**Background**

We build finishing equipment for small and mid-sized firms that spray furniture and metal goods in short runs. Their painters know the strokes but do not program. They need a six-axis painting robot on its own stand, taught by leading the gun by hand. We expect to build 40 a year. It is a middle-priced product: cost matters, but downtime costs the user more. We have a general fabrication, machining and paint shop, with outside suppliers for castings, forgings, plastics, heat treatment, drives and controls.

**Goals**

- Carry 5 kg, its centre up to 150 mm out from the tool flange and 100 mm off the flange's axis.
- Reach 2,180 mm from the waist axis to the first wrist axis.
- Turn at least 210° at the waist, and right round on each wrist axis.
- Reach 100°/s on each main axis and 450°/s on each wrist axis.
- Repeat a taught path within 2 mm.
- Need no more than 50 N at the gun when led slowly, with any gun from a bare flange to 5 kg.
- Let the wrist come off as one unit for overhaul, with the arm left standing.

**Constraints**

- Works two shifts in a spray booth with solvent vapour and overspray: explosive-atmosphere rules, ISO 10218-1 and IP65 apply.
- Supply: 400 V three-phase, 3 kW, and air at 7 bar.
- The arm must not fall if power or air fails.
- At most 650 kg with the stand, for the users' lifting gear.
- Floor space at most 1.0 × 0.9 m, anchored. The robot's mounting face is 700 mm above the floor, within 50 mm, to suit existing conveyors.
- The robot must also bolt to existing pedestals: four M20 bolts at 500 × 625 mm.
- Guns mount on a Ø20 h7 spigot, 3 mm high, with six M6 threads on a Ø30 circle.

## Design

## What the brief asks of the joints

The upper arm is 920 mm long, and the forearm 1,400 mm to the first wrist axis. The shoulder sits 30 mm ahead of the waist axis. With the arm 55° forward and the forearm level, the reach is 30 + 920 sin 55° + 1,400 = 2,184 mm.

I estimate 46 kg at the elbow: forearm, wrist and payload. That loads the shoulder with 46 × 9.81 × 0.92 × sin 55° = 340 N m, and the arm's own weight brings it to about 400. The elbow carries about 205 N m. Painting vapour and hand leading matter as much as these loads: motors must be kept from the vapour, and the painter must not drag the large gearboxes or lift the arm.

## Where the weight goes

| Choice | Taken | Rejected, and why |
|---|---|---|
| Elbow drive | In the turret, through a crank and parallel link | At the elbow: its 11.6 kg gearmotor adds 86 N m at the shoulder |
| Wrist motors | In a drive box at the elbow | At the wrist: 8.9 kg at 1.4 m adds 122 N m to the elbow |
| Carrying the weight | Air cylinders | Motors alone: 331 N m rated against 400. Springs: 5 kg at 1.4 m is 69 N m, or 49 N at the gun, so each gun change needs retensioning |
| Vapour protection | Clean air under pressure in base, turret and drive box | Flameproof motors: six special housings, where ordinary 60 and 80 mm servos now fit |

## Waist, shoulder and elbow

A 750 W servo gives 2.4 N m. At 150:1 and 92% efficiency that is 331 N m, and its 3,000 rpm becomes 120°/s. All three main axes use this motor and ratio.

The waist has a hollow cycloidal reducer with its own main bearings; lines rise through its 100 mm bore. I estimate 120 kg m² at full reach, so the 990 N m peak reaches full speed in about 0.25 s.

Shoulder and elbow each have a 50:1 gearhead and a 32:96 toothed belt. An air-released clutch between them frees the joint for teaching. It slips at 250 N m, or 750 at the joint, where the belt pulls 750/0.122 = 6.1 kN against 7 kN allowed. At the waist the motor follows a force sensor in the teaching handle.

The shoulder cylinder has a 100 mm bore and a 25 mm rod. At 5.5 bar it pulls 4.05 kN. With the arm at 55° its lever is 93 mm, giving 376 of the 400 N m. The 80 mm elbow cylinder gives about 200 N m at 4.5 bar. Each has a regulator, so a new gun needs only a pressure change.

## The link pulls off centre

The crank is 150 mm long. Square to the link, a 750 N m peak makes 5 kN; at the folded limit, where they stand at 19°, it makes 15 kN. The link runs 235 mm from the arm's hub face. Held there alone, the outermost of eight M8 screws on a 95 mm circle, 44 mm off the middle, would see 15,000 × 235 × 44/9,025 = 17 kN, which uses up the usual preload of grade 8.8.

So a trunnion reaches past the link, and its 30 mm pin runs in a needle bearing inside the crank's shaft. Even the whole 15 kN, 30 mm out from the trunnion's mouth, bends the pin to 170 MPa; its 16MnCr5 core yields at about 590. Buffers under the drive box keep link and crank off their dead centres.

## Three belts down one tube

The wrist motors lie across the drive box, about 60 mm behind the elbow axis on average. Three 8M belts run down the forearm to nested shafts in the wrist head. Together they fill 67 × 57 mm, a diagonal of 88, and pass the tube's 108 mm bore and the tighter 72 × 66 mm windows at its ends. The tube is 114.3 mm with a 3.2 mm wall; 5 kg at the first wrist axis bends it about 0.2 mm.

The outer shaft turns the first mitred housing. The middle one turns the second through 30-tooth mitre gears, and the inner one turns the flange through two 18-tooth pairs.

| Wrist axis | Payload's moment | Rated | Peak allowed |
|---|---|---|---|
| Fourth | 49 N × 0.32 m = 16 N m | 37 N m | 60 N m |
| Fifth | 49 N × 0.25 m = 12 N m | 19 N m | 40 N m |
| Sixth | 49 N × 0.10 m = 5 N m | 19 N m | 30 N m |

At 60 N m the first belt pulls 1.9 kN, against 2 kN allowed. Slack-side tension comes on top, and only 0.1 kN fits: the setting must be worked out, or the 60 N m lowered.

## Materials and processes for forty a year

Few shapes repay tooling, so most pieces are cut, folded, welded or turned.

| Pieces | Material | Process and what it asks |
|---|---|---|
| Stand | S235, 101.6 mm square tube | Sawn, welded; vent holes |
| Base, turret | S235 plate | Laser or plasma cut, some bent, welded, stress relieved; seats cut afterwards |
| Upper arm | 5052 sides and walls, 6061 hub and barrel | Welded box; elbow seats routed in line afterwards |
| Link; crank | 6061; S235 | Routed from both sides; laser cut and milled |
| Shoulder shafts; cartridges | 42CrMo4; C45 | Turned, seats ground |
| Drive box; its lid | 5052; 6061 | Folded and welded; milled |
| Wrist head, mitred housings | A356 | Sand cast and bored: hollow tees and elbows would waste solid stock |
| Inner and drop shafts | 16MnCr5 | Turned, case hardened where needles run, ground |
| Tool flange | Stainless 303 | Turned, seats ground |
| Turret covers | Antistatic ABS | Vacuum formed; 3° draft |

Motors, reducers, clutches, cylinders, belts, main pulleys, bearings, mitre gears, buffers and valves are bought.

## Lines, assembly and service

In the base, the lines lie in half loops that wind as the waist turns; a clamp on the turret floor keeps the twist off their plugs. Three 11 mm motor cables go on through the right shoulder shaft. In 13 mm lanes their outer edge lies 14.7 mm from the centre, inside the bore's 16. The gun's paint and air hoses run outside, through a ring on a mast.

The turret goes on the base first. Then come the right cartridge, the arm, the left cartridge, and crank and link together. The trunnion slides in from the front, and its pin enters through the left shaft. Drives, forearm and wrist follow.

The wrist is built on the bench, where shims set gear backlash and end play. It comes off whole after the head cap, roll flange, belts and three pulleys. The right main belt passes over the harness once the clutch hose is unplugged.

## Check against the brief

| Target | Verdict |
|---|---|
| 5 kg at the stated offset | To be tested: the wrist axes are coupled, so the payload loads the fourth motor with at most 16 + 12 = 28 of 37 N m and the fifth with 12 + 5 = 17 of 19, which leaves the fifth little for the hand's own weight and friction. These must be worked out; past 19 N m the fifth needs a larger motor |
| Reach 2,180 mm | Met: 2,184 |
| Waist 210°; wrist right round | Met by the axes: 240°; ±360°. Full wrist turns with the gun's outside hoses fitted are to be tested |
| 100 and 450°/s | Met for each axis alone: 120 and 540 |
| Repeat within 2 mm | To be tested: gearhead play alone can move the wrist 1.1 mm at shoulder and elbow |
| 50 N hand force | To be tested: an estimated 24 N m imbalance is 26 N at the shoulder, before friction and the drag of the wrist's gearheads, which have no clutches. The payload adds up to 49 N unless the wrist's motors carry its moments in teaching, which is still to be provided |
| Wrist off as one unit | Met: it draws out of the wrist head, which stays on the forearm |
| Two shifts, vapour rules, ISO 10218-1, IP65 | To be tested and certified; life still to be calculated |
| 400 V, 3 kW | To be tested: motor ratings add up to 3,050 W, so all six cannot give full power together. The controller must therefore hold the robot's total draw, losses included, to 3 kW (not in the model yet), which may slow moves that use several axes at once |
| 7 bar air | Met: balancers need 5.5 |
| No fall without power or air | Met on static load with the main belts whole: brakes hold 4 × 150 = 600 N m against 400. Missed once a belt breaks |
| 650 kg | Met by estimate: 555 |
| 1.0 × 0.9 m; mounting face at 700 ± 50 mm | Met: 893 × 743 over the feet; 715. The supply cables hang up to 0.2 m outside the feet on the entry side |
| Pedestal bolts and gun mount | Met: 25 mm holes for M20 bolts at 500 × 625 mm; Ø20 h7 spigot, 3 mm high, six M6 on Ø30. Ask the buyer whether the pedestals are open under the base's purge outlet |
| Middle price | Not costed; needed before release |

These weak spots stay open:

- The wrist's belts stay on the forearm, so its axes are coupled. When they turn the unfavourable way together, their speeds may add up to only about 560°/s; the buyer must say whether that is enough.
- The brakes hold through the main belts; if one breaks, only the air cylinder carries that joint, and the arm can sink onto a painter. Before release, shoulder and elbow each need a holding device that doesn't act through the belt. This need is missed, and the model doesn't have these devices. Locks on the cylinders' rods would have to hold 400/0.093 = 4.3 kN at the shoulder and 205/0.099 = 2.1 kN at the elbow with the forearm level. With the forearm 60° up, the elbow cylinder's lever shrinks to 21 mm, so its lock may have to hold up to 205 × cos 60°/0.021 = 4.9 kN; there the drawn-in rod leaves only 17 mm between barrel and eye. Still to be worked out are room for the elbow's lock, what shuts the locks when a belt breaks, and what frees them for teaching.
- Main belts are set to 2 kN a strand. At peak torque the slack side loses its tension. The setting must rise to 6.1/2 = 3.1 kN, if the gearhead's bearings last at that, or the peak fall to 4 × 122 = 488 N m; then tooth jump must be tested.
- With the forearm more than 30° up, a crash into the rear shoulder buffer can bring the link onto the turret roof. The rear buffer must stop the arm sooner, or the link well give more room.

design.py (build123d, millimetres) builds the pieces and their assembly, and ends with product, the parts list, where each made piece names the folder of its shop programs. Its other words: bodies: what moves as one, the first standing still; joins: how the copies of a body hold; joints: a tree, each at 0 in the pose drawn; stops: copies that meet at the end of a range; loops: pins that close a linkage; couples: gears, screws, belts and cables; cables: drawn only; order: each copy with the way it comes from, and how far; show: about six seconds of the product at work; stands: false if it is held, hung or bolted down; mounted: what a wall, door or bench holds; yearly: how many are made in a year; spec: the ratings, loads, sizes and flows of such a product; drives: what moves each axis; tools: tool points with their payload. Part 1 of 5:

FILE: design.py
"""Six-axis painting robot, 5 kg at 2,180 mm, on its stand."""
import math
from contextlib import contextmanager
from functools import cache, wraps

from build123d import *


# ---------------------------------------------------------------- axes and pose
WAIST_Y = -13                            # waist axis, off the middle of the base plate
SHOULDER_X, SHOULDER_Z = 30, 820         # from the waist axis and the base's underside
ARM, FOREARM, TUBE_Y, TUBE_Z = 920, 1400, -70, 153
WRIST_Y, WRIST_DROP, FLANGE_OUT = 45.6, 126, 78
CRANK_PIN = (-150, -10)                  # link pins, from the elbow and from the shoulder
CRANK = math.hypot(*CRANK_PIN)
SWING, LEAN, DROOP = 3.5, 56.7, 16.8     # parked: turret off +x, arm back, forearm down
PITCH, YAW = 15, -12                     # parked: fourth and fifth axis

# ---------------------------------------------------------------- stock and fits
T15, T30, T47, T63, T79, T95, T127, T158, T190, T254, T317 = 1.52, 3.04, 4.76, 6.35, 7.94, 9.53, 12.7, 15.88, 19.05, 25.4, 31.75
TIGHT, SHRINK, SLIP, EASY, LEAD = 0.01, 0.06, 0.04, 0.2, 0.5   # bearing seats, shrink fit, small and large pilots, lead-in chamfers
HEX_PRESS, SKIM = 0.02, 0.5                                     # across flats; faced off after welding
FOAM, RUBBER_SHEET, THIN_RUBBER = (3, 2), (1.5, 1.2), (1, 0.8)  # gaskets, free and squeezed
COARSE = {3: 0.5, 4: 0.7, 5: 0.8, 6: 1, 8: 1.25, 10: 1.5, 12: 1.75, 16: 2, 20: 2.5}
CLEAR = {3: 3.4, 4: 4.5, 5: 5.5, 6: 6.6, 8: 9, 10: 11, 12: 13.5, 16: 17.5, 20: 22}
S235, C45, CRMO, SS303 = "mild steel S235", "steel C45", "alloy steel 42CrMo4", "stainless steel 303"
MNCR = "case-hardening steel 16MnCr5"
AL61, AL52, A356 = "aluminium 6061-T6", "aluminium 5052-H32", "aluminium A356"
GREEN, BLACK = "#58c245 paint", "#26262b plastic"

# ---------------------------------------------------------------- end stops
WAIST_MIDDLE, WAIST_STOP = -90, 120.5                           # the buffers touch this far either side of the middle
DROOP_MIDDLE, MAIN_STOP = -5, 57.5                              # the same for the forearm against the level, and the arm against the upright
FOLDED, STRETCHED = 74.5, -66                                   # lean plus droop: link and crank then stand at 19 and 160 degrees
WAIST_PAD, ARM_PAD, CRANK_PAD, ELBOW_PAD = (60, 32, 45), (50, 24, 30), (50, 24, 25), (40, 20)
PAD_EARS, PAD_BACK = 15, 5
WAIST_DOG, DOG_THICK, DOG_RING, DOG_BOLTS, WAIST_LEVER = (185, 50), T317, 200, 160, 155
ARM_DOG, ARM_LEVER, CRANK_LEVER, ELBOW_LEVER = (125, 40), 100, 80, 58
STOP_BAR, KEEL_Y, KEEL_BACK = 38.1, -53, -118

# ---------------------------------------------------------------- stand
STAND, POST, POST_WALL, POST_R = 725, 101.6, 3.175, 6.35
LEG_AT, LEG_TOP, LOW_RAIL = (STAND - POST) / 2, 680, 223
RAIL = STAND - 2 * POST
FOOT, FOOT_OUT, ANCHOR_AT, ANCHOR_HOLE = (192, 120), 39, 100, 18
STUD_AT = 340
BASE_Z = LEG_TOP + T158 + T190

# ---------------------------------------------------------------- base
PLATE, PLATE_CORNER, PLATE_BOLTS, PLATE_SPARES = (600, 725), 45, (500, 625), (260, 625)
BOX_X, BOX_Y, DECK_Z = 202, 264, 190
WALL_H, GUSSET_FOOT, GUSSET_TOP = DECK_Z - 2 * T190, 70, 12
ENTRY_Z, ENTRY_PLATE, ENTRY_WINDOW = WALL_H / 2 + 6, (360, 132), (290, 104)
ENTRY_BIG, ENTRY_SMALL, ENTRY_AIR = (0, 63), (-92, 40), (92, 16)      # place and thread
ENTRY_SCREWS = [(x, z) for x in (-165, 165) for z in (-52, 0, 52)]
EARTH_SCREWS, SIDE_SCREW = [(65, 71), (65, 125)], (182, 47)
SEAT_D, SEAT_BOLTS, UNIT_D, UNIT_BODY, UNIT_BOLTS, UNIT_BORE, OUTPUT_D, OUTPUT_BOLTS = 345, 320, 295, 250, 275, 100, 240, 195
SEAT_Z, UNIT_RIM, FLOOR_Z = DECK_Z + T190 - 3 * SKIM, 12, 235
UNIT_LOW, OUTPUT_LOW, OUTPUT_Z = 130, 124, FLOOR_Z + SKIM
OUTLET_THREAD, BASE_OUTLET = 20, (-DOG_BOLTS / 2, WAIST_Y)
HANDLE_AT, HANDLE_LEDGE, HANDLE_DETENT = (-135, -308), 66, -30.5
HANDLE_HEX = (17, 28)                                                 # across flats, long

# ---------------------------------------------------------------- turret
HALF, BACK, FRONT, SEAM_Z, ROOF_Z = 162, -328, 190, 385, 690
INNER = HALF - T158
TUB_BACK, TUB_CHIN, TUB_KNEE, TUB_FLOOR, TUB_STEP = -297, 145, 277, 127, (323, 343)
PANEL_TOP, PANEL_LAP, PANEL_SCREWS = 614, 20, (400, 590)
WELL_Y, WELL = 38, [(-280, ROOF_Z), (-245, 572), (40, 572), (75, ROOF_Z)]
CONSOLE_FOOT, CONSOLE_SLOPE, CONSOLE_LONG, CONSOLE_END = -254, 48, 132, -112
REGULATORS = [(32, -84), (90, -84), (90, -4)]                         # up the console, across
WAIST_MOTOR = (-OUTPUT_BOLTS / 2, 0)
WAIST_LINES = dict(power=(18, 18, 18), signal=(-22, 10, 14), air=(25, -20, 10), purge=(-15, -25, 10), earth=(0, -2, 5))   # place in the bore, diameter
LINE_CLAMP, LINE_CLAMP_SCREWS = (72, 148, 12), [(0, -66), (0, 66)]
HARNESS_HOLE, AIR_HOLE = (145, 620), (-295, 515)
RECEIVER_AT, RECEIVER, RECEIVER_PORT = (103, 488), (160, 140), 47
RECEIVER_SCREWS, BALANCE_HOLE = [(20, -50), (20, 50)], (RECEIVER_AT[0] + RECEIVER_PORT, RECEIVER_AT[1])
COVER_RIM = [(SHOULDER_X, SHOULDER_Z, 160), (BACK + 60, 636, 60), (BACK + 135, 503, 135), (50, 508, 140)]
COVER_FACE = [(28, 822, 128), (-252, 636, 30), (-172, 507, 110), (46, 507, 110)]
COVER_DEEP, COVER_SHOULDER, COVER_WALL, COVER_DRAFT, COVER_BLEND = 242, 178, 3, 3, 12
COVER_CREASE, COVER_FACET = ((156, 779), (-115, 398)), 14
COVER_LUGS, LUG = [(0, 0.2), (0, 0.8), (1, 0.75), (2, 0.45), (3, 0.15), (3, 0.85)], (22, 20)   # side of the rim, share of its length

# Shoulder and elbow drives, measured outward from the turret's middle plane
GEARHEAD_AT, GEARHEAD_OUT, GEARHEAD_POSTS, POST_D = (-188, 515), 262, 136, 28.575   # 375 between centres, for a belt of 1280
STAY_AT, STAY_D, CLUTCH_HEAD, CLUTCH_END = 66, 12.7, 382, 392
POST_SLEEVE, BELT_TRAVEL = 16, 8
BELT_SLANT = math.degrees(math.atan2(SHOULDER_Z - GEARHEAD_AT[1], SHOULDER_X - GEARHEAD_AT[0]))
HUB_FACE, HUB_FLANGE, HUB_BOLTS, SPIGOT, DOWEL = 137, 148, 95, 50, 10
CARTRIDGE_PILOT, CARTRIDGE_BOLTS, CARTRIDGE_D, CARTRIDGE_FLANGE = 125, 150, 172, HALF + 14
TAPER_IN, TAPER_OUT, ENCODER_AT, WHEEL_IN, WHEEL_OUT = 160, 240, 210, 290, 344
WHEEL_SEAT, WHEEL_BORE, SHAFT_BORE, SHAFT_THREAD, SHAFT_END = 48, 80, 32, (257, 275), WHEEL_OUT + 2
WHEEL_TEETH, PINION_TEETH, BIG_PITCH, BIG_BELT, LEVER = 96, 32, 8, 50, 100
PIN_COLLAR, PIN_SEAT, PIN_D, PIN_SPIGOT = 54, 20, 20, 25
EYE_OUT = HALF + PIN_COLLAR + PIN_SEAT / 2
ANCHOR, PIN_PHASE = (SHOULDER_X, 415), {"shoulder": 0, "elbow": 17}   # the elbow's balancer pulls hardest where the forearm weighs most

# ---------------------------------------------------------------- upper arm and link
ARM_RIGHT, ARM_LEFT, ROOT_R, TOP_R, WALL_END = -117, 29, 95, 64, 845
ARM_INSIDE, TAPER = ARM_LEFT - ARM_RIGHT - 2 * T95, math.degrees(math.asin((ROOT_R - TOP_R) / ARM))
BARREL_D, BARREL_WINDOW, DRAIN, HUB_D, HUB_BORE = 152.4, 44, 8, 132, 42
ROOT_HOLE, BOSS_D, BOSS_SCREWS = 116, 75, 90
TRUNNION_D, TRUNNION_FLANGE, TRUNNION_SCREWS, TRUNNION_END = 90, (146, 11), 132, 116
JOURNAL_D, JOURNAL_SEAT, JOURNAL_NEEDLES = 30, 40, (37, 24)           # an HK 3024 in the left shoulder shaft
JOURNAL_FOOT, JOURNAL_AT, JOURNAL_END = TRUNNION_END - JOURNAL_SEAT, HUB_FACE - 3, 169
ARM_EARTH = (32, 0)                                                   # on the hub's inner face
ARM_COVER, ARM_COVER_SCREWS, ARM_WINDOWS = (110, 745), (150, 410, 672), (270, 545)
ELBOW_D, CLAMP_R, CLAMP_WIDE, CLAMP_SCREWS, CLAMP_GAP = 35, 67, 28.6, 45, 1
ELBOW_WIDE = 20                                                       # a 3007 in each side
CHEEK_RIGHT, CHEEK_LEFT = -163, 75                                    # outer faces of the two split hubs
ELBOW_SPACER = ARM_RIGHT - CHEEK_RIGHT - CLAMP_WIDE
CHEEK_SCREWS, CHEEK_SCREW_Z, LOBE_BOLTS = [-180 + 61 * k for k in range(5)], 73, [(-114, 43), (-88, 19)]
CHEEK_DOWELS, CRANK_R = (-165, 49), 62
LINK_Y, EYE_R, LINK_POCKET = (CHEEK_LEFT + HUB_FACE - T158) / 2, 36, 11
LINK_HOLES, LINK_HOLE, LINK_FIRST, LINK_LAST = 16, 19, (-91, 85), (-32, 745)
EYE_WIDE, LINK_SPIGOT = 20.6, 3                                       # a 3204 in each eye
LINK_SPACER = LINK_Y - EYE_WIDE / 2 - CHEEK_LEFT
LINK_PIN_END = LINK_SPACER + EYE_WIDE + 5.5

# ---------------------------------------------------------------- drive box and forearm
CASE, CASE_R, CASE_X, CASE_HALF, CASE_SEAM = (330, 140), 28, -63, 220, 62
CASE_END, CASE_FLOOR, RING_WIDE, LID_R = CASE_HALF - T190, TUBE_Z - CASE[1] / 2, 12, 12
CASE_FRONT, CASE_BACK = CASE_X + CASE[0] / 2, CASE_X - CASE[0] / 2
LID_SCREWS = [(x, z) for x in (-98, 0, 98) for z in (-59, 59)] + [(x, z) for x in (-154, 154) for z in (-35, 35)]
LID_PLUGS = [(18, 24), (86, 24)]
COLLAR, VALVE_LEAD, BOX_OUTLET = T190, (82, 199), (-106, 25)
FITTINGS, VALVE_AT = [(y, down) for down in (32, 11) for y in (-110, -135)], (60, -113)
CONDUIT_AT, CONDUIT_SCREWS, CONDUIT_HIGH = (-14, -7), 48, 17
HYBRID, LANES = 11, 13                                                # motor cables, and their spacing in the harness
RAIL_BAR, RAIL_SPAN = (15.875, 19.05), (-195, 74)
BELT_WINDOW = (72, 66)                                                # high, across
BELT_STEP, MOTOR_STEP, FIRST_MOTOR, MOTOR_WALL = 21, 92, 32, -29
MOTOR_PLATE, MOTOR_SCREWS = (76, 104), [(x, z) for x in (-10, 26) for z in (-43, 43)]
SLACKEN, TAKE_UP = 10, 5                                              # a motor plate's travel forward and back
WRIST_TEETH, WRIST_PITCH, TEETH_WIDE, RIM_WIDE, RIM_D, PULLER_HOLES = 25, 8, 17, 2, 68, 44
TUBE_D, TUBE_WALL, SOCKET_D, SOCKET_END, TUBE_END = 114.3, 3.175, 120, 232, FOREARM - 60
PAD, PAD_X, MAST_X, MAST = (96, 25), 178, 149, (22, 77)

# ---------------------------------------------------------------- wrist, measured from the points where its axes cross
HEAD_D, HEAD_NEAR, HEAD_FAR, HEAD_BORE, HEAD_NOSE = 107.9, 58.6, 176.6, 90, 80
HEAD_MID = WRIST_Y - TUBE_Y
HEAD_BEARINGS, HEAD_PULLEY, CAP_SCREWS = (63.6, 76), HEAD_MID - BELT_STEP - (TEETH_WIDE + RIM_WIDE) / 2, HEAD_FAR - 8
TAIL_BEARING = HEAD_PULLEY + 3 * BELT_STEP + 0.5
UPPER = dict(d=97, bore=70, legs=(49, 56), bolts=86, lid=(42, 59))    # first mitred housing
LOWER = dict(d=78, bore=52, legs=(43, 42.5), bolts=68, lid=(33, 46))  # second mitred housing
MITRE_FACE = 3.5
BIG_MITRE = dict(teeth=30, wide=10, flats=27, hub=44, nose=38, face=25, back=41.5)       # module 2
SMALL_MITRE = dict(teeth=18, wide=7, flats=13, hub=24, nose=23, face=14, back=25)
SHIM, THRUST_WASHER, NEEDLES, SHAFT_D = 0.5, 1, (21, 12), 15
SHAFT_NOSE, GEAR_SEAT, BIG_SHOULDER = SMALL_MITRE["face"], SMALL_MITRE["back"] + THRUST_WASHER, BIG_MITRE["back"] + SHIM
YAW_ENDS, NEEDLES_SUNK = (GEAR_SEAT + SHIM, WRIST_DROP - GEAR_SEAT), 0.5                 # of the yaw spindle; its needle cups lie below them
SLEEVE_END, SLEEVE_D, NOSE_END, NOSE_D, NOSE_SCREWS = 75, 77, 65, 59, 50
TOOL_D, TOOL_BOLTS, TOOL_SPIGOT = 42, 30, (20, 3)
STEM, GUN_CLAMP, GUN_PLATE, GUN_SCREWS = (18, 140), (65, 150, 18.5, -45), (30, 190), (160, 180)

X, Y, Z = Vector(1, 0, 0), Vector(0, 1, 0), Vector(0, 0, 1)
PIECES, OPEN = {}, []


# ================================================================ sketches and features
def made(name, material, finish, **more):
    """Enters a piece in the parts list. Its features stay with its function, for the machines."""
    return entered(name, dict(folder=name.lower().replace(" ", "_"), material=material, finish=finish, **more))


def bought(name, what, finish="steel", **more):
    return entered(name, dict(bought=what, finish=finish, **more))


def entered(name, entry):
    def register(function):
        @wraps(function)
        @cache
        def make():
            OPEN.append(make.features)
            part = function()
            OPEN.pop()
            return part
        make.piece, make.entry, make.features, make.places = name, entry, {"holes": [], "seats": []}, []
        PIECES[name] = make
        return make
    return register


def polar(r, angle):
    return r * math.cos(math.radians(angle)), r * math.sin(math.radians(angle))


def at(origin, z=Z, x=None):
    return Plane(origin, x_dir=x, z_dir=z).location


def circle(count, d, z, phase=0, way=Z):
    return [at((*polar(d / 2, phase + 360 * k / count), z), way) for k in range(count)]


def spots(points, z, way=Z):
    return [at((x, y, z), way) for x, y in points]


def corners(w, h):
    return [(i * w / 2, j * h / 2) for i, j in ((1, 1), (-1, 1), (-1, -1), (1, -1))]


def outline(*points):
    """A face through (x, y) or (x, y, corner radius)."""
    ends, edges = [], []
    for before, here, after in zip(points[-1:] + points[:-1], points, points[1:] + points[:1]):
        p, r = Vector(*here[:2]), here[2] if len(here) > 2 else 0
        u, v = (Vector(*before[:2]) - p).normalized(), (Vector(*after[:2]) - p).normalized()
        half = math.radians(u.get_angle(v)) / 2
        reach = r / math.tan(half) if r else 0
        ends.append((p + u * reach, p + (u + v).normalized() * (r / math.sin(half) - r) if r else None, p + v * reach))
    for (a, middle, b), (c, _, _) in zip(ends, ends[1:] + ends[:1]):
        edges += [Edge.make_three_point_arc(a, middle, b)] if middle is not None else []
        edges += [Edge.make_line(b, c)] if (c - b).length > 1e-6 else []
    face = Face(Wire(edges))
    return face if face.normal_at().Z > 0 else -face


def tangents(circles):
    """The straight sides round circles (x, y, r), anticlockwise: start, end and outward angle."""
    sides = []
    for (x0, y0, r0), (x1, y1, r1) in zip(circles, circles[1:] + circles[:1]):
        angle = math.degrees(math.atan2(y1 - y0, x1 - x0) - math.acos((r0 - r1) / math.hypot(x1 - x0, y1 - y0)))
        sides.append((Vector(x0, y0) + Vector(*polar(r0, angle)), Vector(x1, y1) + Vector(*polar(r1, angle)), angle))
    return sides


def hull(circles):
    sides, edges = tangents(circles), []
    for (x, y, r), (_, a, start), (b, c, end) in zip(circles, sides[-1:] + sides[:-1], sides):
        edges += [Edge.make_three_point_arc(a, Vector(x, y) + Vector(*polar(r, start + (end - start) % 360 / 2)), b), Edge.make_line(b, c)]
    return Face(Wire(edges))


def plate(sketch, thickness):
    """A piece cut from sheet."""
    OPEN[-1].update(blank=sketch, thickness=thickness)
    extrude(sketch, thickness, dir=Z)


def folded(path, thickness, radius, wide):
    """Sheet bent along a path, its metal to the path's left, from z = 0 to wide."""
    OPEN[-1].update(path=path, thickness=thickness, radius=radius)
    points = [Vector(*p) for p in path]
    ways = [(b - a).normalized() for a, b in zip(points, points[1:])]
    near, far = [], []
    for p, u, v in zip(points, ways[:1] + ways, ways + ways[-1:]):
        q, turn = p + Z.cross(u + v) * (thickness / (1 + u.dot(v))), u.cross(v).Z
        near.append((p.X, p.Y, 0 if abs(turn) < 1e-9 else radius + thickness * (turn > 0)))
        far.append((q.X, q.Y, 0 if abs(turn) < 1e-9 else radius + thickness * (turn < 0)))
    extrude(outline(*near, *far[::-1]), wide, dir=Z)


def half_section(start, outside, inside=(), edge=LEAD, toothed=0):
    """Half a turned piece about z: steps of (diameter, up to z) outside and in the bore, with chamfered edges except on teeth."""
    def steps(rows):
        return [(d / 2, z) for (d, end), begin in zip(rows, [start] + [row[1] for row in rows]) for z in (begin, end)]
    ring = [Vector(*p) for p in steps(outside) + steps(inside or [(0, outside[-1][1])])[::-1]]
    points = []
    for a, p, b in zip(ring[-1:] + ring[:-1], ring, ring[1:] + ring[:1]):
        size = min(edge, 0.4 * (a - p).length, 0.4 * (b - p).length)
        beside_teeth = toothed and p.X >= toothed / 2 and toothed / 2 in (a.X, p.X, b.X)
        chamfered = p.X > 0 and not beside_teeth and size > 0.1 and (p - a).cross(b - p).Z > 0
        points += [p + (a - p).normalized() * size, p + (b - p).normalized() * size] if chamfered else [p]
    OPEN[-1]["section"] = [(p.X, p.Y) for p in points]
    return Plane.XZ * outline(*OPEN[-1]["section"])


def cut(places, profile):
    tool = Solid.revolve(Plane.XZ * outline((0, profile[0][1]), *profile, *([(0, profile[-1][1])] if profile[-1][0] else [])), 360, Axis.Z)
    add([place * tool for place in places], mode=Mode.SUBTRACT)


def drill(places, d, depth, blind=False, sink=0, ream=False):
    """Holes against each place's z; a blind one ends in the drill's point."""
    OPEN[-1]["holes"].append(dict(places=places, d=d, depth=depth, blind=blind, sink=sink, ream=ream))
    mouth = [(sink / 2, 0.5), (sink / 2, 0), (d / 2, (d - sink) / 2)] if sink else [(d / 2, 0.5)]
    cut(places, mouth + ([(d / 2, -depth), (0, -depth - 0.3 * d)] if blind else [(d / 2, -depth - 0.5)]))


def tap(places, size, depth, blind=False, pitch=None):
    """Threads at their major diameter; a blind one is drilled two pitches deeper."""
    pitch = pitch or COARSE[size]
    core, deep = round(size - pitch + 0.001, 1), depth + 2 * pitch * blind
    OPEN[-1]["holes"].append(dict(places=places, d=core, depth=deep, blind=blind, tap=size, pitch=pitch, tap_depth=depth))
    cut(places, [(size / 2, 0.5)] + ([(size / 2, -depth), (core / 2, -depth), (core / 2, -deep), (0, -deep - 0.3 * core)] if blind else [(size / 2, -depth - 0.5)]))


def seat(places, d, depth, lead=LEAD, fit=True, through=False):
    """A milled round seat or counterbore with a flat floor and a lead-in."""
    OPEN[-1]["seats"].append(dict(places=places, d=d, depth=depth, lead=lead, fit=fit, through=through))
    cut(places, [(d / 2 + lead, 0.01)] + ([(d / 2 + lead, 0), (d / 2, -lead)] if lead else []) + [(d / 2, -depth - 0.5 * through)])


def hexagon(flats, z0, z1, mode=Mode.ADD):
    extrude(Pos(0, 0, z0) * hex_face(flats), z1 - z0, dir=Z, mode=mode)


def hex_face(flats):
    return outline(*[polar(flats / math.sqrt(3), 60 * k) for k in range(6)])


def hex_end(flats, end, shoulder):
    """Six flats on a shaft along z, from its end to a shoulder."""
    OPEN[-1].setdefault("hexes", []).append(dict(flats=flats, end=end, shoulder=shoulder))
    extrude(Pos(0, 0, shoulder) * (Face(Wire.make_circle(flats)) - hex_face(flats)), abs(end - shoulder), dir=Z * (end - shoulder), mode=Mode.SUBTRACT)


def hex_bore(flats, z0, z1):
    OPEN[-1]["broached"] = dict(section=dict(type="hex", af=flats), z0=z0, z1=z1)
    hexagon(flats, z0, z1, Mode.SUBTRACT)


def dimple(place):
    """Zero mark; two of them line up across each wrist joint"""
    drill([place], 2.5, 0.5, blind=True)


def keyway(wide, to, z0, z1):
    OPEN[-1]["broached"] = dict(section=dict(type="keyway", w=wide, to=to), z0=z0, z1=z1)
    add(Solid.make_box(to, wide, z1 - z0, Plane((0, -wide / 2, z0))), mode=Mode.SUBTRACT)


def ring_groove(d, root, z0, z1):
    """For a DIN 471 circlip, or a DIN 76 thread relief."""
    OPEN[-1]["groove"] = dict(d=d, root=root, z0=z0, z1=z1)
    sleeve(d + 1, root, z0, z1, Mode.SUBTRACT)


def pulley_d(teeth, pitch):
    """Over the teeth of an HTD 8M pulley."""
    return round(teeth * pitch / math.pi - 1.37, 2)


# ISO 13050 H8M grooves, from so many teeth up: depth, bottom radius, flank angle, tip radius
H8M = {22: (3.53, 2.675, 11.3, 0.874), 28: (3.604, 2.629, 6, 1.024), 90: (3.63, 2.639, 6.6, 1.008)}


def pulley_face(teeth, pitch):
    """A round-bottomed groove with flared flanks and rounded tips, repeated; one groove lies on +x."""
    (deep, bottom, flare, tip), r = H8M[max(n for n in H8M if n <= teeth)], pulley_d(teeth, pitch) / 2
    flank, into = Vector(*polar(1, flare)), Vector(*polar(1, flare + 90))
    foot = Vector(r - deep + bottom, 0) + into * bottom
    start = foot + into * tip
    rise = math.sqrt(start.dot(flank) ** 2 + (r - tip) ** 2 - start.dot(start)) - start.dot(flank)
    centre = start + flank * rise
    half = [foot, foot + flank * rise, centre + (centre.normalized() - into).normalized() * tip, centre.normalized() * r]
    points = [Vector(p.X, -p.Y) for p in half[::-1]] + [Vector(r - deep, 0)] + half + [Vector(*polar(r, 180 / teeth))]
    ring = [p.rotate(Axis.Z, 360 * k / teeth) for k in range(teeth) for p in points]
    ring.append(ring[0])
    spans = [ring[k + first:k + last] for k in range(0, len(ring) - 1, len(points)) for first, last in ((0, 3), (2, 4), (3, 6), (5, 7), (6, 9), (8, 11))]
    return Face(Wire([Edge.make_three_point_arc(*span) if len(span) == 3 else Edge.make_line(*span) for span in spans]))


def grooves(teeth, pitch, top, bottom):
    """Cuts the teeth in a blank of their outside diameter, from the open end at top."""
    over, face = pulley_d(teeth, pitch), pulley_face(teeth, pitch)
    OPEN[-1]["teeth"] = dict(count=teeth, over=over, face=face, top=top, bottom=bottom)
    sleeve(over + 1, over - 10, *sorted((top, bottom)), Mode.SUBTRACT)
    extrude(Pos(0, 0, bottom) * (face - Face(Wire.make_circle(over / 2 - 5))), abs(top - bottom), dir=Z * (top - bottom))


def beside_axis(normal, turn, lever, out):
    """In a side view: the point that lies out along a face's normal and lever along that face."""
    return Vector(*polar(out, normal)) + Vector(*polar(lever, normal - 90 * turn))


def pad_screws(pad, x=0, y=0):
    return [(x + i * (pad[0] + PAD_EARS) / 2, y) for i in (-1, 1)]


def tapped(places, size, depth, male=False, pitch=None):
    """Threads of a bought part, for the parts list."""
    return [{"male": male, "d": size, "pitch": pitch or COARSE[size], "from": tuple(p.position), "to": tuple((p * Pos(0, 0, -depth)).position)} for p in places]


def sleeve(d, bore, z0, z1, mode=Mode.ADD):
    add(Solid.revolve(Plane.XZ * outline((bore / 2, z0), (d / 2, z0), (d / 2, z1), (bore / 2, z1)), 360, Axis.Z), mode=mode)


def block(x0, x1, y0, y1, z0, z1, mode=Mode.ADD):
    add(Solid.make_box(x1 - x0, y1 - y0, z1 - z0, Plane((x0, y0, z0))), mode=mode)


# ================================================================ stand
def square_tube(length, vent):
    with BuildPart() as tube:
        with BuildSketch():
            RectangleRounded(POST, POST, POST_R)
            RectangleRounded(POST - 2 * POST_WALL, POST - 2 * POST_WALL, POST_R - POST_WALL, mode=Mode.SUBTRACT)
        extrude(amount=length)
        drill([at((POST / 2, 0, vent), X)], 5, POST_WALL)  # vent for welding
    return tube.part


@made("Stand leg", S235, GREEN)
def make_stand_leg():
    return square_tube(LEG_TOP - T127, LOW_RAIL - T127)


@made("Stand rail", S235, GREEN)
def make_stand_rail():
    return square_tube(RAIL, 40)


@made("Foot", S235, GREEN)
def make_foot():
    with BuildPart() as foot:
        with BuildSketch(mode=Mode.PRIVATE) as blank:
            with Locations((FOOT_OUT, 0)):
                RectangleRounded(*FOOT, 3)
            with Locations((ANCHOR_AT, 0)):
                Circle(ANCHOR_HOLE / 2, mode=Mode.SUBTRACT)  # M16 floor anchor
        plate(blank.sketch, T127)
    return foot.part


@made("Leg cap", S235, GREEN, threads=tapped([at((STUD_AT - LEG_AT, 0, T158))], 20, T158))
def make_leg_cap():
    with BuildPart() as cap:
        with BuildSketch(mode=Mode.PRIVATE) as blank:
            RectangleRounded(POST, POST, POST_R)
        plate(blank.sketch, T158)
        tap([at((STUD_AT - LEG_AT, 0, T158))], 20, T158)
    return cap.part


@made("Bed strip", S235, GREEN)
def make_bed_strip():
    with BuildPart() as strip:
        with BuildSketch(mode=Mode.PRIVATE) as blank:
            RectangleRounded(STAND, POST, 3)
            with GridLocations(2 * STUD_AT, 0, 2, 1):
                Circle(CLEAR[20] / 2, mode=Mode.SUBTRACT)
        plate(blank.sketch, T190)
        tap(spots([(i * PLATE_BOLTS[0] / 2, PLATE_BOLTS[1] / 2 - LEG_AT) for i in (-1, 1)], T190), 20, T190)
    return strip.part


# ================================================================ base
CLIP_SCREW = at((HANDLE_AT[0], -PLATE[1] / 2, T190 / 2), -Y)


@made("Base plate", S235, GREEN)
def make_base_plate():
    with BuildPart() as base:
        with BuildSketch(mode=Mode.PRIVATE) as blank:
            Rectangle(*PLATE)
            chamfer(blank.vertices(), PLATE_CORNER)
        plate(blank.sketch, T190)
        drill(spots(corners(*PLATE_BOLTS), T190), 25, T190)
        drill(spots(corners(*PLATE_SPARES), T190), 14, T190)
        tap([CLIP_SCREW], 6, 12, blind=True)
        tap(spots([BASE_OUTLET], T190), OUTLET_THREAD, T190, pitch=1.5)  # also the driver's way to the dog's screws, as the waist is turned
    return base.part


@made("Base side", S235, GREEN)
def make_base_side():
    """A long wall; its ends run out as gussets."""
    with BuildPart() as wall:
        foot, top = BOX_Y + GUSSET_FOOT, BOX_Y + GUSSET_TOP
        plate(outline((-foot, 0), (foot, 0), (foot, 6), (top, WALL_H), (-top, WALL_H), (-foot, 6)), T127)
        tap(spots([SIDE_SCREW], T127), 6, T127)
    return wall.part


def base_end():
    return outline((T127 - BOX_X, 0), (BOX_X - T127, 0), (BOX_X - T127, WALL_H), (T127 - BOX_X, WALL_H))


@made("Base end", S235, GREEN)
def make_base_end():
    with BuildPart() as wall:
        plate(base_end(), T127)
        drill(spots(EARTH_SCREWS, T127), CLEAR[6], T127)
    return wall.part


@made("Entry wall", S235, GREEN)
def make_entry_wall():
    with BuildPart() as wall:
        with BuildSketch(mode=Mode.PRIVATE) as blank:
            add(base_end())
            with Locations((0, ENTRY_Z)):
                RectangleRounded(*ENTRY_WINDOW, 12, mode=Mode.SUBTRACT)
        plate(blank.sketch, T127)
        tap(spots([(x, ENTRY_Z + z) for x, z in ENTRY_SCREWS], T127), 6, T127)
    return wall.part


@made("Gusset", S235, GREEN)
def make_gusset():
    with BuildPart() as gusset:
        plate(outline((0, 0), (GUSSET_FOOT, 0), (GUSSET_FOOT, 6), (GUSSET_TOP, WALL_H), (0, WALL_H)), T127)
    return gusset.part


@made("Base deck", S235, GREEN)
def make_base_deck():
    with BuildPart() as deck:
        with BuildSketch(mode=Mode.PRIVATE) as blank:
            with Locations((0, -WAIST_Y)):
                RectangleRounded(2 * BOX_X, 2 * BOX_Y, 2)
            Circle(UNIT_BODY / 2 + 3, mode=Mode.SUBTRACT)
        plate(blank.sketch, T190)
        split(bisect_by=Plane.XY.offset(T190 - SKIM), keep=Keep.BOTTOM)
        tap(circle(12, SEAT_BOLTS, T190 - SKIM), 12, T190 - SKIM)
    return deck.part


DOG_Z = OUTPUT_LOW - DOG_THICK / 2


@made("Waist stop", S235, GREEN)
def make_waist_stop():
    """Hangs from the deck and backs a buffer; x runs out from the waist axis"""
    with BuildPart() as stop:
        half, low, top = WAIST_PAD[0] / 2 + PAD_EARS, -WAIST_PAD[1] / 2, DECK_Z - T190 - DOG_Z
        plate(outline((-half - 4, low, 4), (half + 4, low, 4), (half + 55, top), (-half, top)), T254)
        tap(spots(pad_screws(WAIST_PAD), T254), 6, T254)
    return stop.part


@made("Waist dog", S235, "blackened steel")
def make_waist_dog():
    """Turns with the reducer's output, between the two buffers in the base"""
    with BuildPart() as dog:
        with BuildSketch(mode=Mode.PRIVATE) as blank:
            Circle(DOG_RING / 2)
            Rectangle(*WAIST_DOG, align=(Align.MIN, Align.CENTER))
            fillet(blank.vertices().filter_by(lambda v: v.X < WAIST_DOG[0] - 1), 12)
            Circle(UNIT_BORE / 2 + 4, mode=Mode.SUBTRACT)
        plate(blank.sketch, DOG_THICK)
        drill(circle(8, DOG_BOLTS, DOG_THICK, 22.5), CLEAR[12], DOG_THICK)
    return dog.part


@made("Entry plate", S235, GREEN)
def make_entry_plate():
    with BuildPart() as entry:
        with BuildSketch(mode=Mode.PRIVATE) as blank:
            RectangleRounded(*ENTRY_PLATE, 6)
            for x, d in (ENTRY_BIG, ENTRY_SMALL):
                with Locations((-x, 0)):
                    Circle(d / 2 + 0.3, mode=Mode.SUBTRACT)
            with Locations(*ENTRY_SCREWS):
                Circle(CLEAR[6] / 2, mode=Mode.SUBTRACT)
        plate(blank.sketch, T47)
        tap([at((-ENTRY_AIR[0], 0, T47))], ENTRY_AIR[1], T47, pitch=1.5)
    return entry.part


@made("Entry gasket", "rubber NBR", "black rubber")
def make_entry_gasket():
    with BuildPart() as gasket:
        with BuildSketch(mode=Mode.PRIVATE) as blank:
            RectangleRounded(*ENTRY_PLATE, 6)
            RectangleRounded(*ENTRY_WINDOW, 12, mode=Mode.SUBTRACT)
            with Locations(*ENTRY_SCREWS):
                Circle(CLEAR[6] / 2, mode=Mode.SUBTRACT)
        plate(blank.sketch, RUBBER_SHEET[0])
    return gasket.part


@made("Waist seat", S235, GREEN)
def make_waist_seat():
    with BuildPart() as ring:
        with BuildSketch(mode=Mode.PRIVATE) as blank:
            Circle(SEAT_D / 2)
        plate(blank.sketch, T190)
        top, thick = T190 - SKIM, T190 - 2 * SKIM
        split(bisect_by=Plane.XY.offset(SKIM))
        split(bisect_by=Plane.XY.offset(top), keep=Keep.BOTTOM)
        seat([at((0, 0, top))], UNIT_BODY + EASY, thick, lead=1, through=True)
        drill(circle(12, SEAT_BOLTS, top), CLEAR[12], thick)
        tap(circle(20, UNIT_BOLTS, top), 10, thick)
    return ring.part


CLIP_TOP = T190 + HANDLE_LEDGE + 0.3
CLIP_DETENT = at((HANDLE_AT[1] + HANDLE_DETENT + PLATE[1] / 2, CLIP_TOP + T30, 14), Y)


@made("Handle clip", "stainless steel 304", "stainless steel")
def make_handle_clip():
    """The handle slides in sideways under the lip, until the ball plunger clicks into its dimple."""
    with BuildPart() as clip:
        folded([(0, -10), (0, CLIP_TOP), (34, CLIP_TOP)], T30, T30, 28)
        drill([at((-T30, T190 / 2, 14), -X)], CLEAR[6], T30)
        tap([CLIP_DETENT], 6, T30)
    return clip.part


# ================================================================ turret
OUTPUT_SCREWS, OUTPUT_DOWELS = circle(10, OUTPUT_BOLTS, 0, 18), circle(2, OUTPUT_BOLTS, 0, 36)
TUB_SECTION = [(-HALF, SEAM_Z), (-HALF, TUB_KNEE), (-TUB_FLOOR, FLOOR_Z), (TUB_FLOOR, FLOOR_Z), (HALF, TUB_KNEE), (HALF, SEAM_Z)]
TUB_INSIDE, TUB_R = HALF - T79, 10
TUB_SLANT = math.atan2(TUB_KNEE - FLOOR_Z, HALF - TUB_FLOOR)


@made("Turret tub", S235, GREEN)
def make_turret_tub():
    """Along z from the turret's back; y is up."""
    with BuildPart() as tub:
        folded(TUB_SECTION, T79, TUB_R, FRONT - BACK)
        step = outline((-1, 0), (TUB_BACK - BACK, 0), (TUB_BACK - BACK, TUB_STEP[0]), (0, TUB_STEP[1]), (-1, TUB_STEP[1]))
        extrude(Plane.ZY * step, HALF + 1, both=True, mode=Mode.SUBTRACT)
        chin, low, high = TUB_CHIN - BACK, (TUB_R + T79) * math.tan(TUB_SLANT / 2), (TUB_R + T79) * math.tan(math.pi / 4 - TUB_SLANT / 2)
        slope = math.hypot(HALF - TUB_FLOOR, TUB_KNEE - FLOOR_Z)
        for side in (1, -1):
            along = Vector(side * math.cos(TUB_SLANT), math.sin(TUB_SLANT), 0)
            flank = Plane((side * TUB_FLOOR, FLOOR_Z, 0), x_dir=along, z_dir=along.cross(Z))
            extrude(flank * outline((-20, chin), (low, chin), (slope - high, FRONT - BACK), (slope - high, 600), (-20, 600)), 25, both=True, mode=Mode.SUBTRACT)
        block(-TUB_FLOOR + 5, TUB_FLOOR - 5, 0, FLOOR_Z + 12, chin, 600, Mode.SUBTRACT)
        floor = at((0, FLOOR_Z + T79, -BACK), Y, Z)
        cut([floor], [(UNIT_BORE / 2 + 6, 1), (UNIT_BORE / 2 + 6, -T79 - 1)])
        cut([floor * Pos(*WAIST_MOTOR)], [(17, 1), (17, -T79 - 1)])
        OPEN[-1]["bent"] = tub.part
        split(bisect_by=Plane.ZX.offset(OUTPUT_Z))
        drill([floor * p for p in OUTPUT_SCREWS + OUTPUT_DOWELS], CLEAR[12], T79)
    return tub.part


@made("Tub back", S235, GREEN)
def make_tub_back():
    with BuildPart() as wall:
        folded([(BACK, TUB_STEP[1] + 30), (BACK, TUB_STEP[1]), (TUB_BACK, TUB_STEP[0]), (TUB_BACK, FLOOR_Z + T79)], T47, T47, 2 * TUB_INSIDE)
        foot, knee = TUB_INSIDE - TUB_FLOOR + 5, TUB_KNEE + 5
        for z, way in ((0, 1), (2 * TUB_INSIDE, -1)):
            extrude(Plane.ZY * outline((z, knee), (z, FLOOR_Z + T79), (z + way * foot, FLOOR_Z + T79)), 400, both=True, mode=Mode.SUBTRACT)
    return wall.part


@made("Tub front", S235, GREEN)
def make_tub_front():
    with BuildPart() as wall:
        low, knee = Vector(TUB_CHIN + 1, FLOOR_Z + T79), Vector(FRONT, TUB_KNEE)
        folded([(low.X, low.Y), (knee.X, knee.Y), (FRONT, SEAM_Z)], T47, T47, 2 * TUB_INSIDE)
        along = (knee - low).normalized()
        chin, long, foot = Plane(low, x_dir=along, z_dir=along.cross(Z)), (knee - low).length - 6, TUB_INSIDE - TUB_FLOOR + 5
        for z, way in ((0, 1), (2 * TUB_INSIDE, -1)):
            extrude(chin * outline((-1, z), (long, z), (long, z + way * 6), (0, z + way * foot), (-1, z + way * foot)), 30, both=True, mode=Mode.SUBTRACT)
            block(TUB_CHIN, FRONT + 1, FLOOR_Z, TUB_KNEE + 10, z - 6, z + 6, Mode.SUBTRACT)
    return wall.part


MOTOR_BOLTS = {750: 90, 400: 70, 200: 70}
TERMINAL_AT, TERMINAL_FEET, MANIFOLD_AT, MANIFOLD_FEET = (-207, 51), 112, (-235, -62), 52
FLOOR_PLATE = (-275, 125, 112)
GEAR_SCREWS = [(x + i * feet / 2, y) for (x, y), feet in ((TERMINAL_AT, TERMINAL_FEET), (MANIFOLD_AT, MANIFOLD_FEET)) for i in (-1, 1)]


@made("Floor plate", S235, GREEN)
def make_floor_plate():
    """Takes the waist unit's bolts and its motor; a close pilot and two dowels put the motor's seat over the unit's input"""
    with BuildPart() as floor:
        x0, x1, half = FLOOR_PLATE
        plate(outline((x0, -half, 20), (x1, -half, 20), (x1, half, 20), (x0, half, 20)), T254)
        top, motor = Pos(0, 0, T254), Pos(*WAIST_MOTOR, T254)
        seat([top], UNIT_BORE + 10 + SLIP, T254, lead=1, through=True)
        seat([motor], 70 + SLIP, 3.5)
        seat([motor], 34, T254, lead=0, fit=False, through=True)
        seat([top * p for p in OUTPUT_SCREWS], 20, 16.5, lead=0, fit=False)
        drill([top * p for p in OUTPUT_SCREWS], CLEAR[12], T254)
        drill([top * p for p in OUTPUT_DOWELS], DOWEL, T254, ream=True)
        tap([motor * p for p in circle(4, MOTOR_BOLTS[750], 0, 45)], 6, 14, blind=True)
        tap(spots(GEAR_SCREWS + LINE_CLAMP_SCREWS, T254), 5, 12, blind=True)
    return floor.part


@made("Turret cheek", S235, GREEN)
def make_turret_cheek():
    with BuildPart() as cheek:
        with BuildSketch(mode=Mode.PRIVATE) as blank:
            add(hull(COVER_RIM))
            add(outline((BACK, SEAM_Z), (FRONT, SEAM_Z), (FRONT, 520), (BACK, 520)))
            add(outline((BACK - 1, SEAM_Z), (FRONT + 1, SEAM_Z), (FRONT + 1, 1000), (BACK - 1, 1000)), mode=Mode.INTERSECT)
            with Locations(GEARHEAD_AT):
                Circle(66, mode=Mode.SUBTRACT)
            with Locations(HARNESS_HOLE):
                Circle(28, mode=Mode.SUBTRACT)
            with Locations(AIR_HOLE):
                Circle(10, mode=Mode.SUBTRACT)
            with Locations(BALANCE_HOLE):
                Circle(16, mode=Mode.SUBTRACT)
        plate(blank.sketch, T158)
        hub = Pos(SHOULDER_X, SHOULDER_Z, T158)
        seat([hub, at((SHOULDER_X, SHOULDER_Z, 0), -Z)], CARTRIDGE_D + 2, SKIM, lead=0, fit=False)
        seat([hub], CARTRIDGE_PILOT + EASY, T158, lead=1.2, through=True)
        tap([hub * p for p in circle(8, CARTRIDGE_BOLTS, 0, 22.5)], 10, T158)
        drill(spots([ANCHOR], T158), PIN_SPIGOT, T158, ream=True)
        drill([Pos(*RECEIVER_AT) * p for p in spots(RECEIVER_SCREWS, T158)], CLEAR[8], T158)
        tap([at((BACK, z, T158 / 2), -X) for z in PANEL_SCREWS], 5, 10, blind=True)
    return cheek.part


@made("Buffer block", S235, GREEN)
def make_buffer_block():
    """Two on the inside of each cheek"""
    with BuildPart() as stop:
        half = ARM_PAD[0] / 2 + PAD_EARS
        block(-half, half, -T254 / 2, T254 / 2, -T158, 0)
        tap(spots(pad_screws(ARM_PAD), 0), 6, T158)
    return stop.part


@made("Turret roof", S235, GREEN)
def make_turret_roof():
    """From the left cheek at z = 0 to the right one."""
    with BuildPart() as roof:
        folded([(FRONT, SEAM_Z), (FRONT, ROOF_Z - 40), (FRONT - 40, ROOF_Z), (BACK + 36, ROOF_Z), (BACK, ROOF_Z - 42), (BACK, PANEL_TOP - PANEL_LAP)], T47, T47, 2 * INNER)
        block(WELL[0][0], WELL[-1][0], ROOF_Z - 10, ROOF_Z + 1, -1, INNER - WELL_Y, Mode.SUBTRACT)
        block(CONSOLE_FOOT + 22, CONSOLE_END - 22, ROOF_Z - 10, ROOF_Z + 1, INNER - 20, INNER + 120, Mode.SUBTRACT)
    return roof.part


@made("Link well", S235, GREEN)
def make_link_well():
    with BuildPart() as well:
        folded([(WELL[0][0], ROOF_Z - T47), *WELL[1:3], (WELL[-1][0], ROOF_Z - T47)], T30, T30, INNER - WELL_Y - T30)
    return well.part


CONSOLE_TOP = (CONSOLE_FOOT + polar(CONSOLE_LONG, CONSOLE_SLOPE)[0], ROOF_Z + polar(CONSOLE_LONG, CONSOLE_SLOPE)[1])
REGULATOR_SPOTS = [at((CONSOLE_FOOT + polar(up, CONSOLE_SLOPE)[0], ROOF_Z + polar(up, CONSOLE_SLOPE)[1], WELL_Y - y), Vector(*polar(1, CONSOLE_SLOPE + 90))) for up, y in REGULATORS]


@made("Well side", S235, GREEN)
def make_well_side():
    with BuildPart() as side:
        plate(outline(WELL[0], (WELL[0][0], ROOF_Z - T47), *WELL[1:3], (WELL[-1][0], ROOF_Z - T47), WELL[-1], (CONSOLE_END, ROOF_Z), (*CONSOLE_TOP, 2 * T47), (CONSOLE_FOOT, ROOF_Z)), T30)
    return side.part


@made("Console", S235, GREEN)
def make_console():
    with BuildPart() as console:
        up, down = Vector(*polar(1, CONSOLE_SLOPE)), (Vector(*CONSOLE_TOP) - Vector(CONSOLE_END, ROOF_Z)).normalized()
        back, front = Vector(CONSOLE_FOOT, ROOF_Z) + up * (T47 * up.X / up.Y), Vector(CONSOLE_END, ROOF_Z) + down * (T47 * -down.X / down.Y)
        folded([(front.X, front.Y), CONSOLE_TOP, (back.X, back.Y)], T47, T47, INNER + WELL_Y)
        tap(REGULATOR_SPOTS, 16, T47, pitch=1.5)
    return console.part


PANEL_SPOTS = [(i * (HALF - T158 / 2), z) for i in (-1, 1) for z in PANEL_SCREWS]


def panel_outline():
    return outline((-HALF, TUB_STEP[1], 2), (HALF, TUB_STEP[1], 2), (HALF, PANEL_TOP, 2), (-HALF, PANEL_TOP, 2))


@made("Panel gasket", "foam", "black rubber")
def make_panel_gasket():
    """Closed-cell; a spacer ring in each hole sets the squeeze."""
    with BuildPart() as gasket:
        with BuildSketch(mode=Mode.PRIVATE) as blank:
            add(panel_outline())
            low, high = TUB_STEP[1] + 30, PANEL_TOP - PANEL_LAP
            add(outline((-INNER, low, 5), (INNER, low, 5), (INNER, high, 5), (-INNER, high, 5)), mode=Mode.SUBTRACT)
            with Locations(*PANEL_SPOTS):
                Circle(4.6, mode=Mode.SUBTRACT)
        plate(blank.sketch, FOAM[0])
    return gasket.part


@made("Rear panel", S235, GREEN)
def make_rear_panel():
    with BuildPart() as panel:
        with BuildSketch(mode=Mode.PRIVATE) as blank:
            add(panel_outline())
            with Locations(*PANEL_SPOTS):
                Circle(CLEAR[5] / 2, mode=Mode.SUBTRACT)
        plate(blank.sketch, T30)
    return panel.part

def rim_spots():
    """Cover screws: on the cover's outer wall, looking out square to it."""
    out, lean = [], math.radians(COVER_DRAFT)
    for side, share in COVER_LUGS:
        a, b, angle = tangents(COVER_RIM)[side]
        normal = Vector(*polar(1, angle))
        out.append(at(a + (b - a) * share + Z * (LUG[1] / 2) - normal * (LUG[1] / 2 * math.tan(lean)), normal * math.cos(lean) + Z * math.sin(lean), Z.cross(normal)))
    return out


LUG_TAP = LUG[1] / 2 - COVER_WALL * math.sin(math.radians(COVER_DRAFT))


@made("Cover lug", S235, GREEN)
def make_cover_lug():
    """Stands on the cheek with its edge y = 0, and leans as the cover's wall does"""
    with BuildPart() as lug:
        lean = math.radians(COVER_DRAFT)
        plate(outline((-LUG[0], 0), (0, 0), (-LUG[1] * math.tan(lean), LUG[1]), (-LUG[0], LUG[1], 4)), T127)
        tap([at((-LUG_TAP * math.tan(lean), LUG_TAP, T127 / 2), (math.cos(lean), math.sin(lean), 0))], 5, 11, blind=True)
    return lug.part


@made("Cover gasket", "foam", "black rubber")
def make_cover_gasket():
    """Closed-cell, notched for the lugs; the cover's screws stand across it and so set the squeeze."""
    with BuildPart() as gasket:
        with BuildSketch(mode=Mode.PRIVATE) as blank:
            add(hull(COVER_RIM))
            add(hull([(x, y, r - 14) for x, y, r in COVER_RIM]), mode=Mode.SUBTRACT)
            for side, share in COVER_LUGS:
                a, b, angle = tangents(COVER_RIM)[side]
                with Locations(Pos(a + (b - a) * share) * Rot(0, 0, angle) * Pos(-COVER_WALL - 10, 0)):
                    Rectangle(20.2, T127 + 0.2, mode=Mode.SUBTRACT)
        plate(blank.sketch, FOAM[0])
    return gasket.part


@cache
def cover_body(inset):
    """The right cover's skin, or with an inset the room under it: drafted wall, wide bevel, face and a facet at its front corner."""
    draft = math.tan(math.radians(COVER_DRAFT))
    shoulder = COVER_SHOULDER - 0.24 * inset
    with BuildPart() as body:
        loft([Pos(0, 0, z) * hull([(x, y, r - less) for x, y, r in circles])
              for z, circles, less in ((0, COVER_RIM, inset), (shoulder, COVER_RIM, inset + shoulder * draft), (COVER_DEEP - inset, COVER_FACE, 0.7 * inset))], ruled=True)
        fillet([e for e in body.edges() if e.bounding_box().size.Z < 0.01 and e.center().Z > 1], COVER_BLEND - inset)
        a, b = (Vector(*p, COVER_DEEP) for p in COVER_CREASE)
        normal = (a - b).normalized().cross(Z) * math.sin(math.radians(COVER_FACET)) + Z * math.cos(math.radians(COVER_FACET))
        split(bisect_by=Plane(a - normal * inset, z_dir=normal), keep=Keep.BOTTOM)
    return body.part


def flipped(place):
    p, z = place.position, Plane(place).z_dir
    return at((-p.X, p.Y, p.Z), (-z.X, z.Y, z.Z))


# Both covers are formed from antistatic sheet, earthed through their screws
@made("Right cover", "ABS", BLACK)
def make_right_cover():
    with BuildPart() as cover:
        add(cover_body(0))
        add(cover_body(COVER_WALL), mode=Mode.SUBTRACT)
        split(bisect_by=Plane.XY.offset(FOAM[1]))
        drill(rim_spots(), CLEAR[6], COVER_WALL)
    return cover.part


@made("Left cover", "ABS", BLACK)
def make_left_cover():
    with BuildPart() as cover:
        add(cover_body(0))
        add(cover_body(COVER_WALL), mode=Mode.SUBTRACT)
        split(bisect_by=Plane.XY.offset(FOAM[1]))
        mirror(about=Plane.YZ, mode=Mode.REPLACE)
        drill([flipped(p) for p in rim_spots()], CLEAR[6], COVER_WALL)
    return cover.part


# ================================================================ shoulder and elbow drives
@made("Shoulder shaft", CRMO, "steel", threads=tapped([at((0, 0, SHAFT_THREAD[1]))], 50, 14, male=True, pitch=1.5))
def make_shoulder_shaft():
    """Hollow for the wrist's harness; seats for two 32010 bearings, thread for the nut that sets their preload, plain seat for the wheel's clamp.
    The left one holds the trunnion's needle bearing in its mouth."""
    with BuildPart() as shaft:
        relief, end = SHAFT_THREAD
        revolve(half_section(HUB_FACE - 4, [(SPIGOT - SLIP, HUB_FACE), (120, HUB_FLANGE), (60, TAPER_IN), (50 + TIGHT, relief), (50, end), (WHEEL_SEAT, SHAFT_END)],
                             [(JOURNAL_NEEDLES[0] - 2 * TIGHT, JOURNAL_AT + JOURNAL_NEEDLES[1]), (SHAFT_BORE, SHAFT_END)], 1))
        OPEN[-1].update(thread=dict(d=50, pitch=1.5, start=end, end=relief + 2.5))
        ring_groove(50, 47.7, relief - 1, relief + 3.15)
        tap(circle(8, HUB_BOLTS, HUB_FACE, 22.5, -Z), 8, HUB_FLANGE - HUB_FACE)
        drill(circle(2, HUB_BOLTS, HUB_FACE, 90, -Z), DOWEL, HUB_FLANGE - HUB_FACE, ream=True)
    return shaft.part


@made("Bearing cartridge", C45, "blackened steel")
def make_bearing_cartridge():
    with BuildPart() as housing:
        end = TAPER_OUT + 20
        revolve(half_section(HUB_FLANGE + 2, [(CARTRIDGE_PILOT, HALF - SKIM), (CARTRIDGE_D, CARTRIDGE_FLANGE), (100, end)], [(80 - TIGHT, TAPER_IN + 20), (72, TAPER_OUT), (80 - TIGHT, end)], 1))
        drill(circle(8, CARTRIDGE_BOLTS, CARTRIDGE_FLANGE, 22.5), CLEAR[10], CARTRIDGE_FLANGE - HALF + SKIM)
        tap([at((50, 0, ENCODER_AT), X)], 12, 15, pitch=1)
    return housing.part


@bought("Shoulder wheel", f"timing pulley HTD {WHEEL_TEETH}-8M-{BIG_BELT}, steel, bored {WHEEL_BORE} H8 and drilled to order", "blackened steel", material=C45)
def make_shoulder_wheel():
    """The balance pin stands on +x."""
    with BuildPart() as wheel:
        over = pulley_d(WHEEL_TEETH, BIG_PITCH)
        revolve(half_section(WHEEL_IN, [(over, WHEEL_OUT)], [(WHEEL_BORE, WHEEL_OUT)], toothed=over))
        grooves(WHEEL_TEETH, BIG_PITCH, WHEEL_OUT, WHEEL_IN)
        seat(circle(6, 172, WHEEL_OUT)[1:], 48, WHEEL_OUT - WHEEL_IN, through=True)
        seat([at((LEVER, 0, WHEEL_IN), -Z)], PIN_SPIGOT, T158 + 0.5)
        drill([at((LEVER, 0, WHEEL_IN), -Z)], CLEAR[16], WHEEL_OUT - WHEEL_IN)
    return wheel.part


CLUTCH_BOLTS, PINION_RIM, PINION_BORE = 60, 2, 48
PINION_OUT = WHEEL_OUT + PINION_RIM


@bought("Shoulder pinion", f"timing pulley HTD {PINION_TEETH}-8M-{BIG_BELT}, steel, flanged, bored {PINION_BORE} H7 and drilled to order", "blackened steel", material=C45)
def make_shoulder_pinion():
    with BuildPart() as pinion:
        over = pulley_d(PINION_TEETH, BIG_PITCH)
        revolve(half_section(WHEEL_IN - PINION_RIM, [(87, WHEEL_IN), (over, WHEEL_OUT), (87, PINION_OUT)], [(PINION_BORE, PINION_OUT)], toothed=over))
        grooves(PINION_TEETH, BIG_PITCH, WHEEL_OUT, WHEEL_IN)
        drill(circle(8, CLUTCH_BOLTS, PINION_OUT), CLEAR[6], PINION_OUT - WHEEL_IN + PINION_RIM)
    return pinion.part


PLATE_SIDE, PLATE_R, POST_REACH = GEARHEAD_POSTS + 46, 20, GEARHEAD_POSTS / math.sqrt(2)
JACK_WAY, JACK_MOUTH = Vector(*polar(1, 225)), (PLATE_SIDE - 2 * PLATE_R) / math.sqrt(2) + PLATE_R


@made("Gearhead plate", S235, "zinc steel")
def make_gearhead_plate():
    """Slotted on the diagonal, within 10 degrees of the belt on either side. A jack screw in the rear corner pushes off that post's sleeve to tension it."""
    with BuildPart() as mount:
        with BuildSketch(mode=Mode.PRIVATE) as blank:
            RectangleRounded(PLATE_SIDE, PLATE_SIDE, PLATE_R)
            with Locations(*corners(GEARHEAD_POSTS, GEARHEAD_POSTS)):
                SlotCenterToCenter(BELT_TRAVEL, POST_SLEEVE + 2 * EASY, 45, mode=Mode.SUBTRACT)
        plate(blank.sketch, T127)
        g = GEARHEADS[750]
        seat([at((0, 0, T127))], g["pilot"][0] + SLIP, T127, through=True)
        drill(circle(4, g["bolts"][1], T127), CLEAR[8], T127, sink=17.9)
        drill([at((*polar(STAY_AT, 45), T127))], CLEAR[6], T127)
        tap([at(JACK_WAY * JACK_MOUTH + Z * (T127 / 2), JACK_WAY)], 8, 14)
    return mount.part


STAY_LONG = CLUTCH_HEAD - GEARHEAD_OUT - T127


@made("Clutch stay", S235, "zinc steel")
def make_clutch_stay():
    """Keeps the clutch's air head from turning; it stands inside the belt's loop."""
    with BuildPart() as stay:
        revolve(half_section(0, [(STAY_D, STAY_LONG)], edge=0))
        tap([at((0, 0, 0), -Z), at((0, 0, STAY_LONG))], 6, 14, blind=True)
    return stay.part


@made("Gearhead post", S235, GREEN)
def make_gearhead_post():
    with BuildPart() as post:
        revolve(half_section(0, [(POST_D, GEARHEAD_OUT - HALF)], edge=0))
        tap([at((0, 0, GEARHEAD_OUT - HALF))], 12, 26, blind=True)
    return post.part


@made("Balance pin", CRMO, "steel")
def make_balance_pin():
    """An M16 of grade 12.9 holds its collar shut up to 750 N m; the shoulder's cylinder bends it with 260."""
    with BuildPart() as pin:
        end = PIN_COLLAR + PIN_SEAT
        revolve(half_section(0.5 - T158, [(PIN_SPIGOT - SLIP, 0), (48, PIN_COLLAR - 1), (32, PIN_COLLAR), (PIN_D - 0.05, end)]))
        tap([at((0, 0, 0.5 - T158), -Z)], 16, 35, blind=True)
        tap([at((0, 0, end))], 12, 18, blind=True)
    return pin.part


CRANK_HEADS = 10


@made("Crank", S235, GREEN)
def make_crank():
    """z = 0 faces the link. Its flanks meet the left cheek's buffers."""
    with BuildPart() as crank:
        plate(hull([(0, 0, CRANK_R), (CRANK, 0, EYE_R)]), T158)
        seat([at((0, 0, T158))], SPIGOT, T158, through=True)
        seat([at((CRANK, 0, 0), -Z)], 20, LINK_SPIGOT + 0.5)
        tap([at((CRANK, 0, 0), -Z)], 12, T158)
        seat(circle(8, HUB_BOLTS, 0, 22.5, -Z), 15, CRANK_HEADS, lead=0, fit=False)
        drill(circle(8, HUB_BOLTS, 0, 22.5, -Z), CLEAR[8], T158)
        drill(circle(2, HUB_BOLTS, 0, 90, -Z), DOWEL, T158, ream=True)
    return crank.part


# ================================================================ upper arm and link
def arm_half_width(z):
    return ROOT_R - (ROOT_R - TOP_R) * z / ARM


COVER_SPOTS = [(i * (arm_half_width(z) - 16), z) for z in ARM_COVER_SCREWS for i in (-1, 1)]


def arm_side(windows):
    with BuildSketch(mode=Mode.PRIVATE) as blank:
        add(hull([(0, 0, ROOT_R), (0, ARM, TOP_R)]))
        for z in windows:
            with Locations((0, z)):
                SlotOverall(190, 70, 90, mode=Mode.SUBTRACT)  # way to the harness
    return blank.sketch


@made("Arm right side", AL52, GREEN)
def make_arm_right_side():
    with BuildPart() as side:
        plate(arm_side(ARM_WINDOWS) - Face(Wire.make_circle(ROOT_HOLE / 2)), T95)
        seat([at((0, ARM, T95))], BOSS_D + SLIP, T95, through=True)
        drill([Pos(0, ARM) * p for p in circle(6, BOSS_SCREWS, T95)], CLEAR[6], T95, sink=13.4)
        tap(spots(COVER_SPOTS, T95), 4, T95)
        drill([at((0, T47 + DRAIN - ROOT_R, T95))], DRAIN, T95)  # the arm is open at the elbow and drains here
    return side.part


@made("Arm left side", AL52, GREEN)
def make_arm_left_side():
    with BuildPart() as side:
        plate(arm_side(()), T95)
        seat([at((0, ARM, T95))], BOSS_D + SLIP, T95, through=True)
        drill([Pos(0, ARM) * p for p in circle(6, BOSS_SCREWS, T95)], CLEAR[6], T95, sink=13.4)
        seat([at((0, 0, T95))], ROOT_HOLE, T95, through=True)
        tap(circle(8, TRUNNION_SCREWS, T95, 22.5), 6, T95)
    return side.part


@made("Arm wall", AL52, GREEN)
def make_arm_wall():
    with BuildPart() as wall:
        plate(outline((0, 0), (ARM_INSIDE, 0), (ARM_INSIDE, WALL_END), (0, WALL_END)), T47)
    return wall.part


@made("Arm heel", AL52, GREEN)
def make_arm_heel():
    """Rolled round the shoulder axis."""
    with BuildPart() as heel:
        with BuildSketch(Plane.XZ):
            with Locations((ROOT_R - T47, 0)):
                Rectangle(T47, ARM_INSIDE, align=Align.MIN)
        revolve(revolution_arc=180 + 2 * TAPER)
    return heel.part
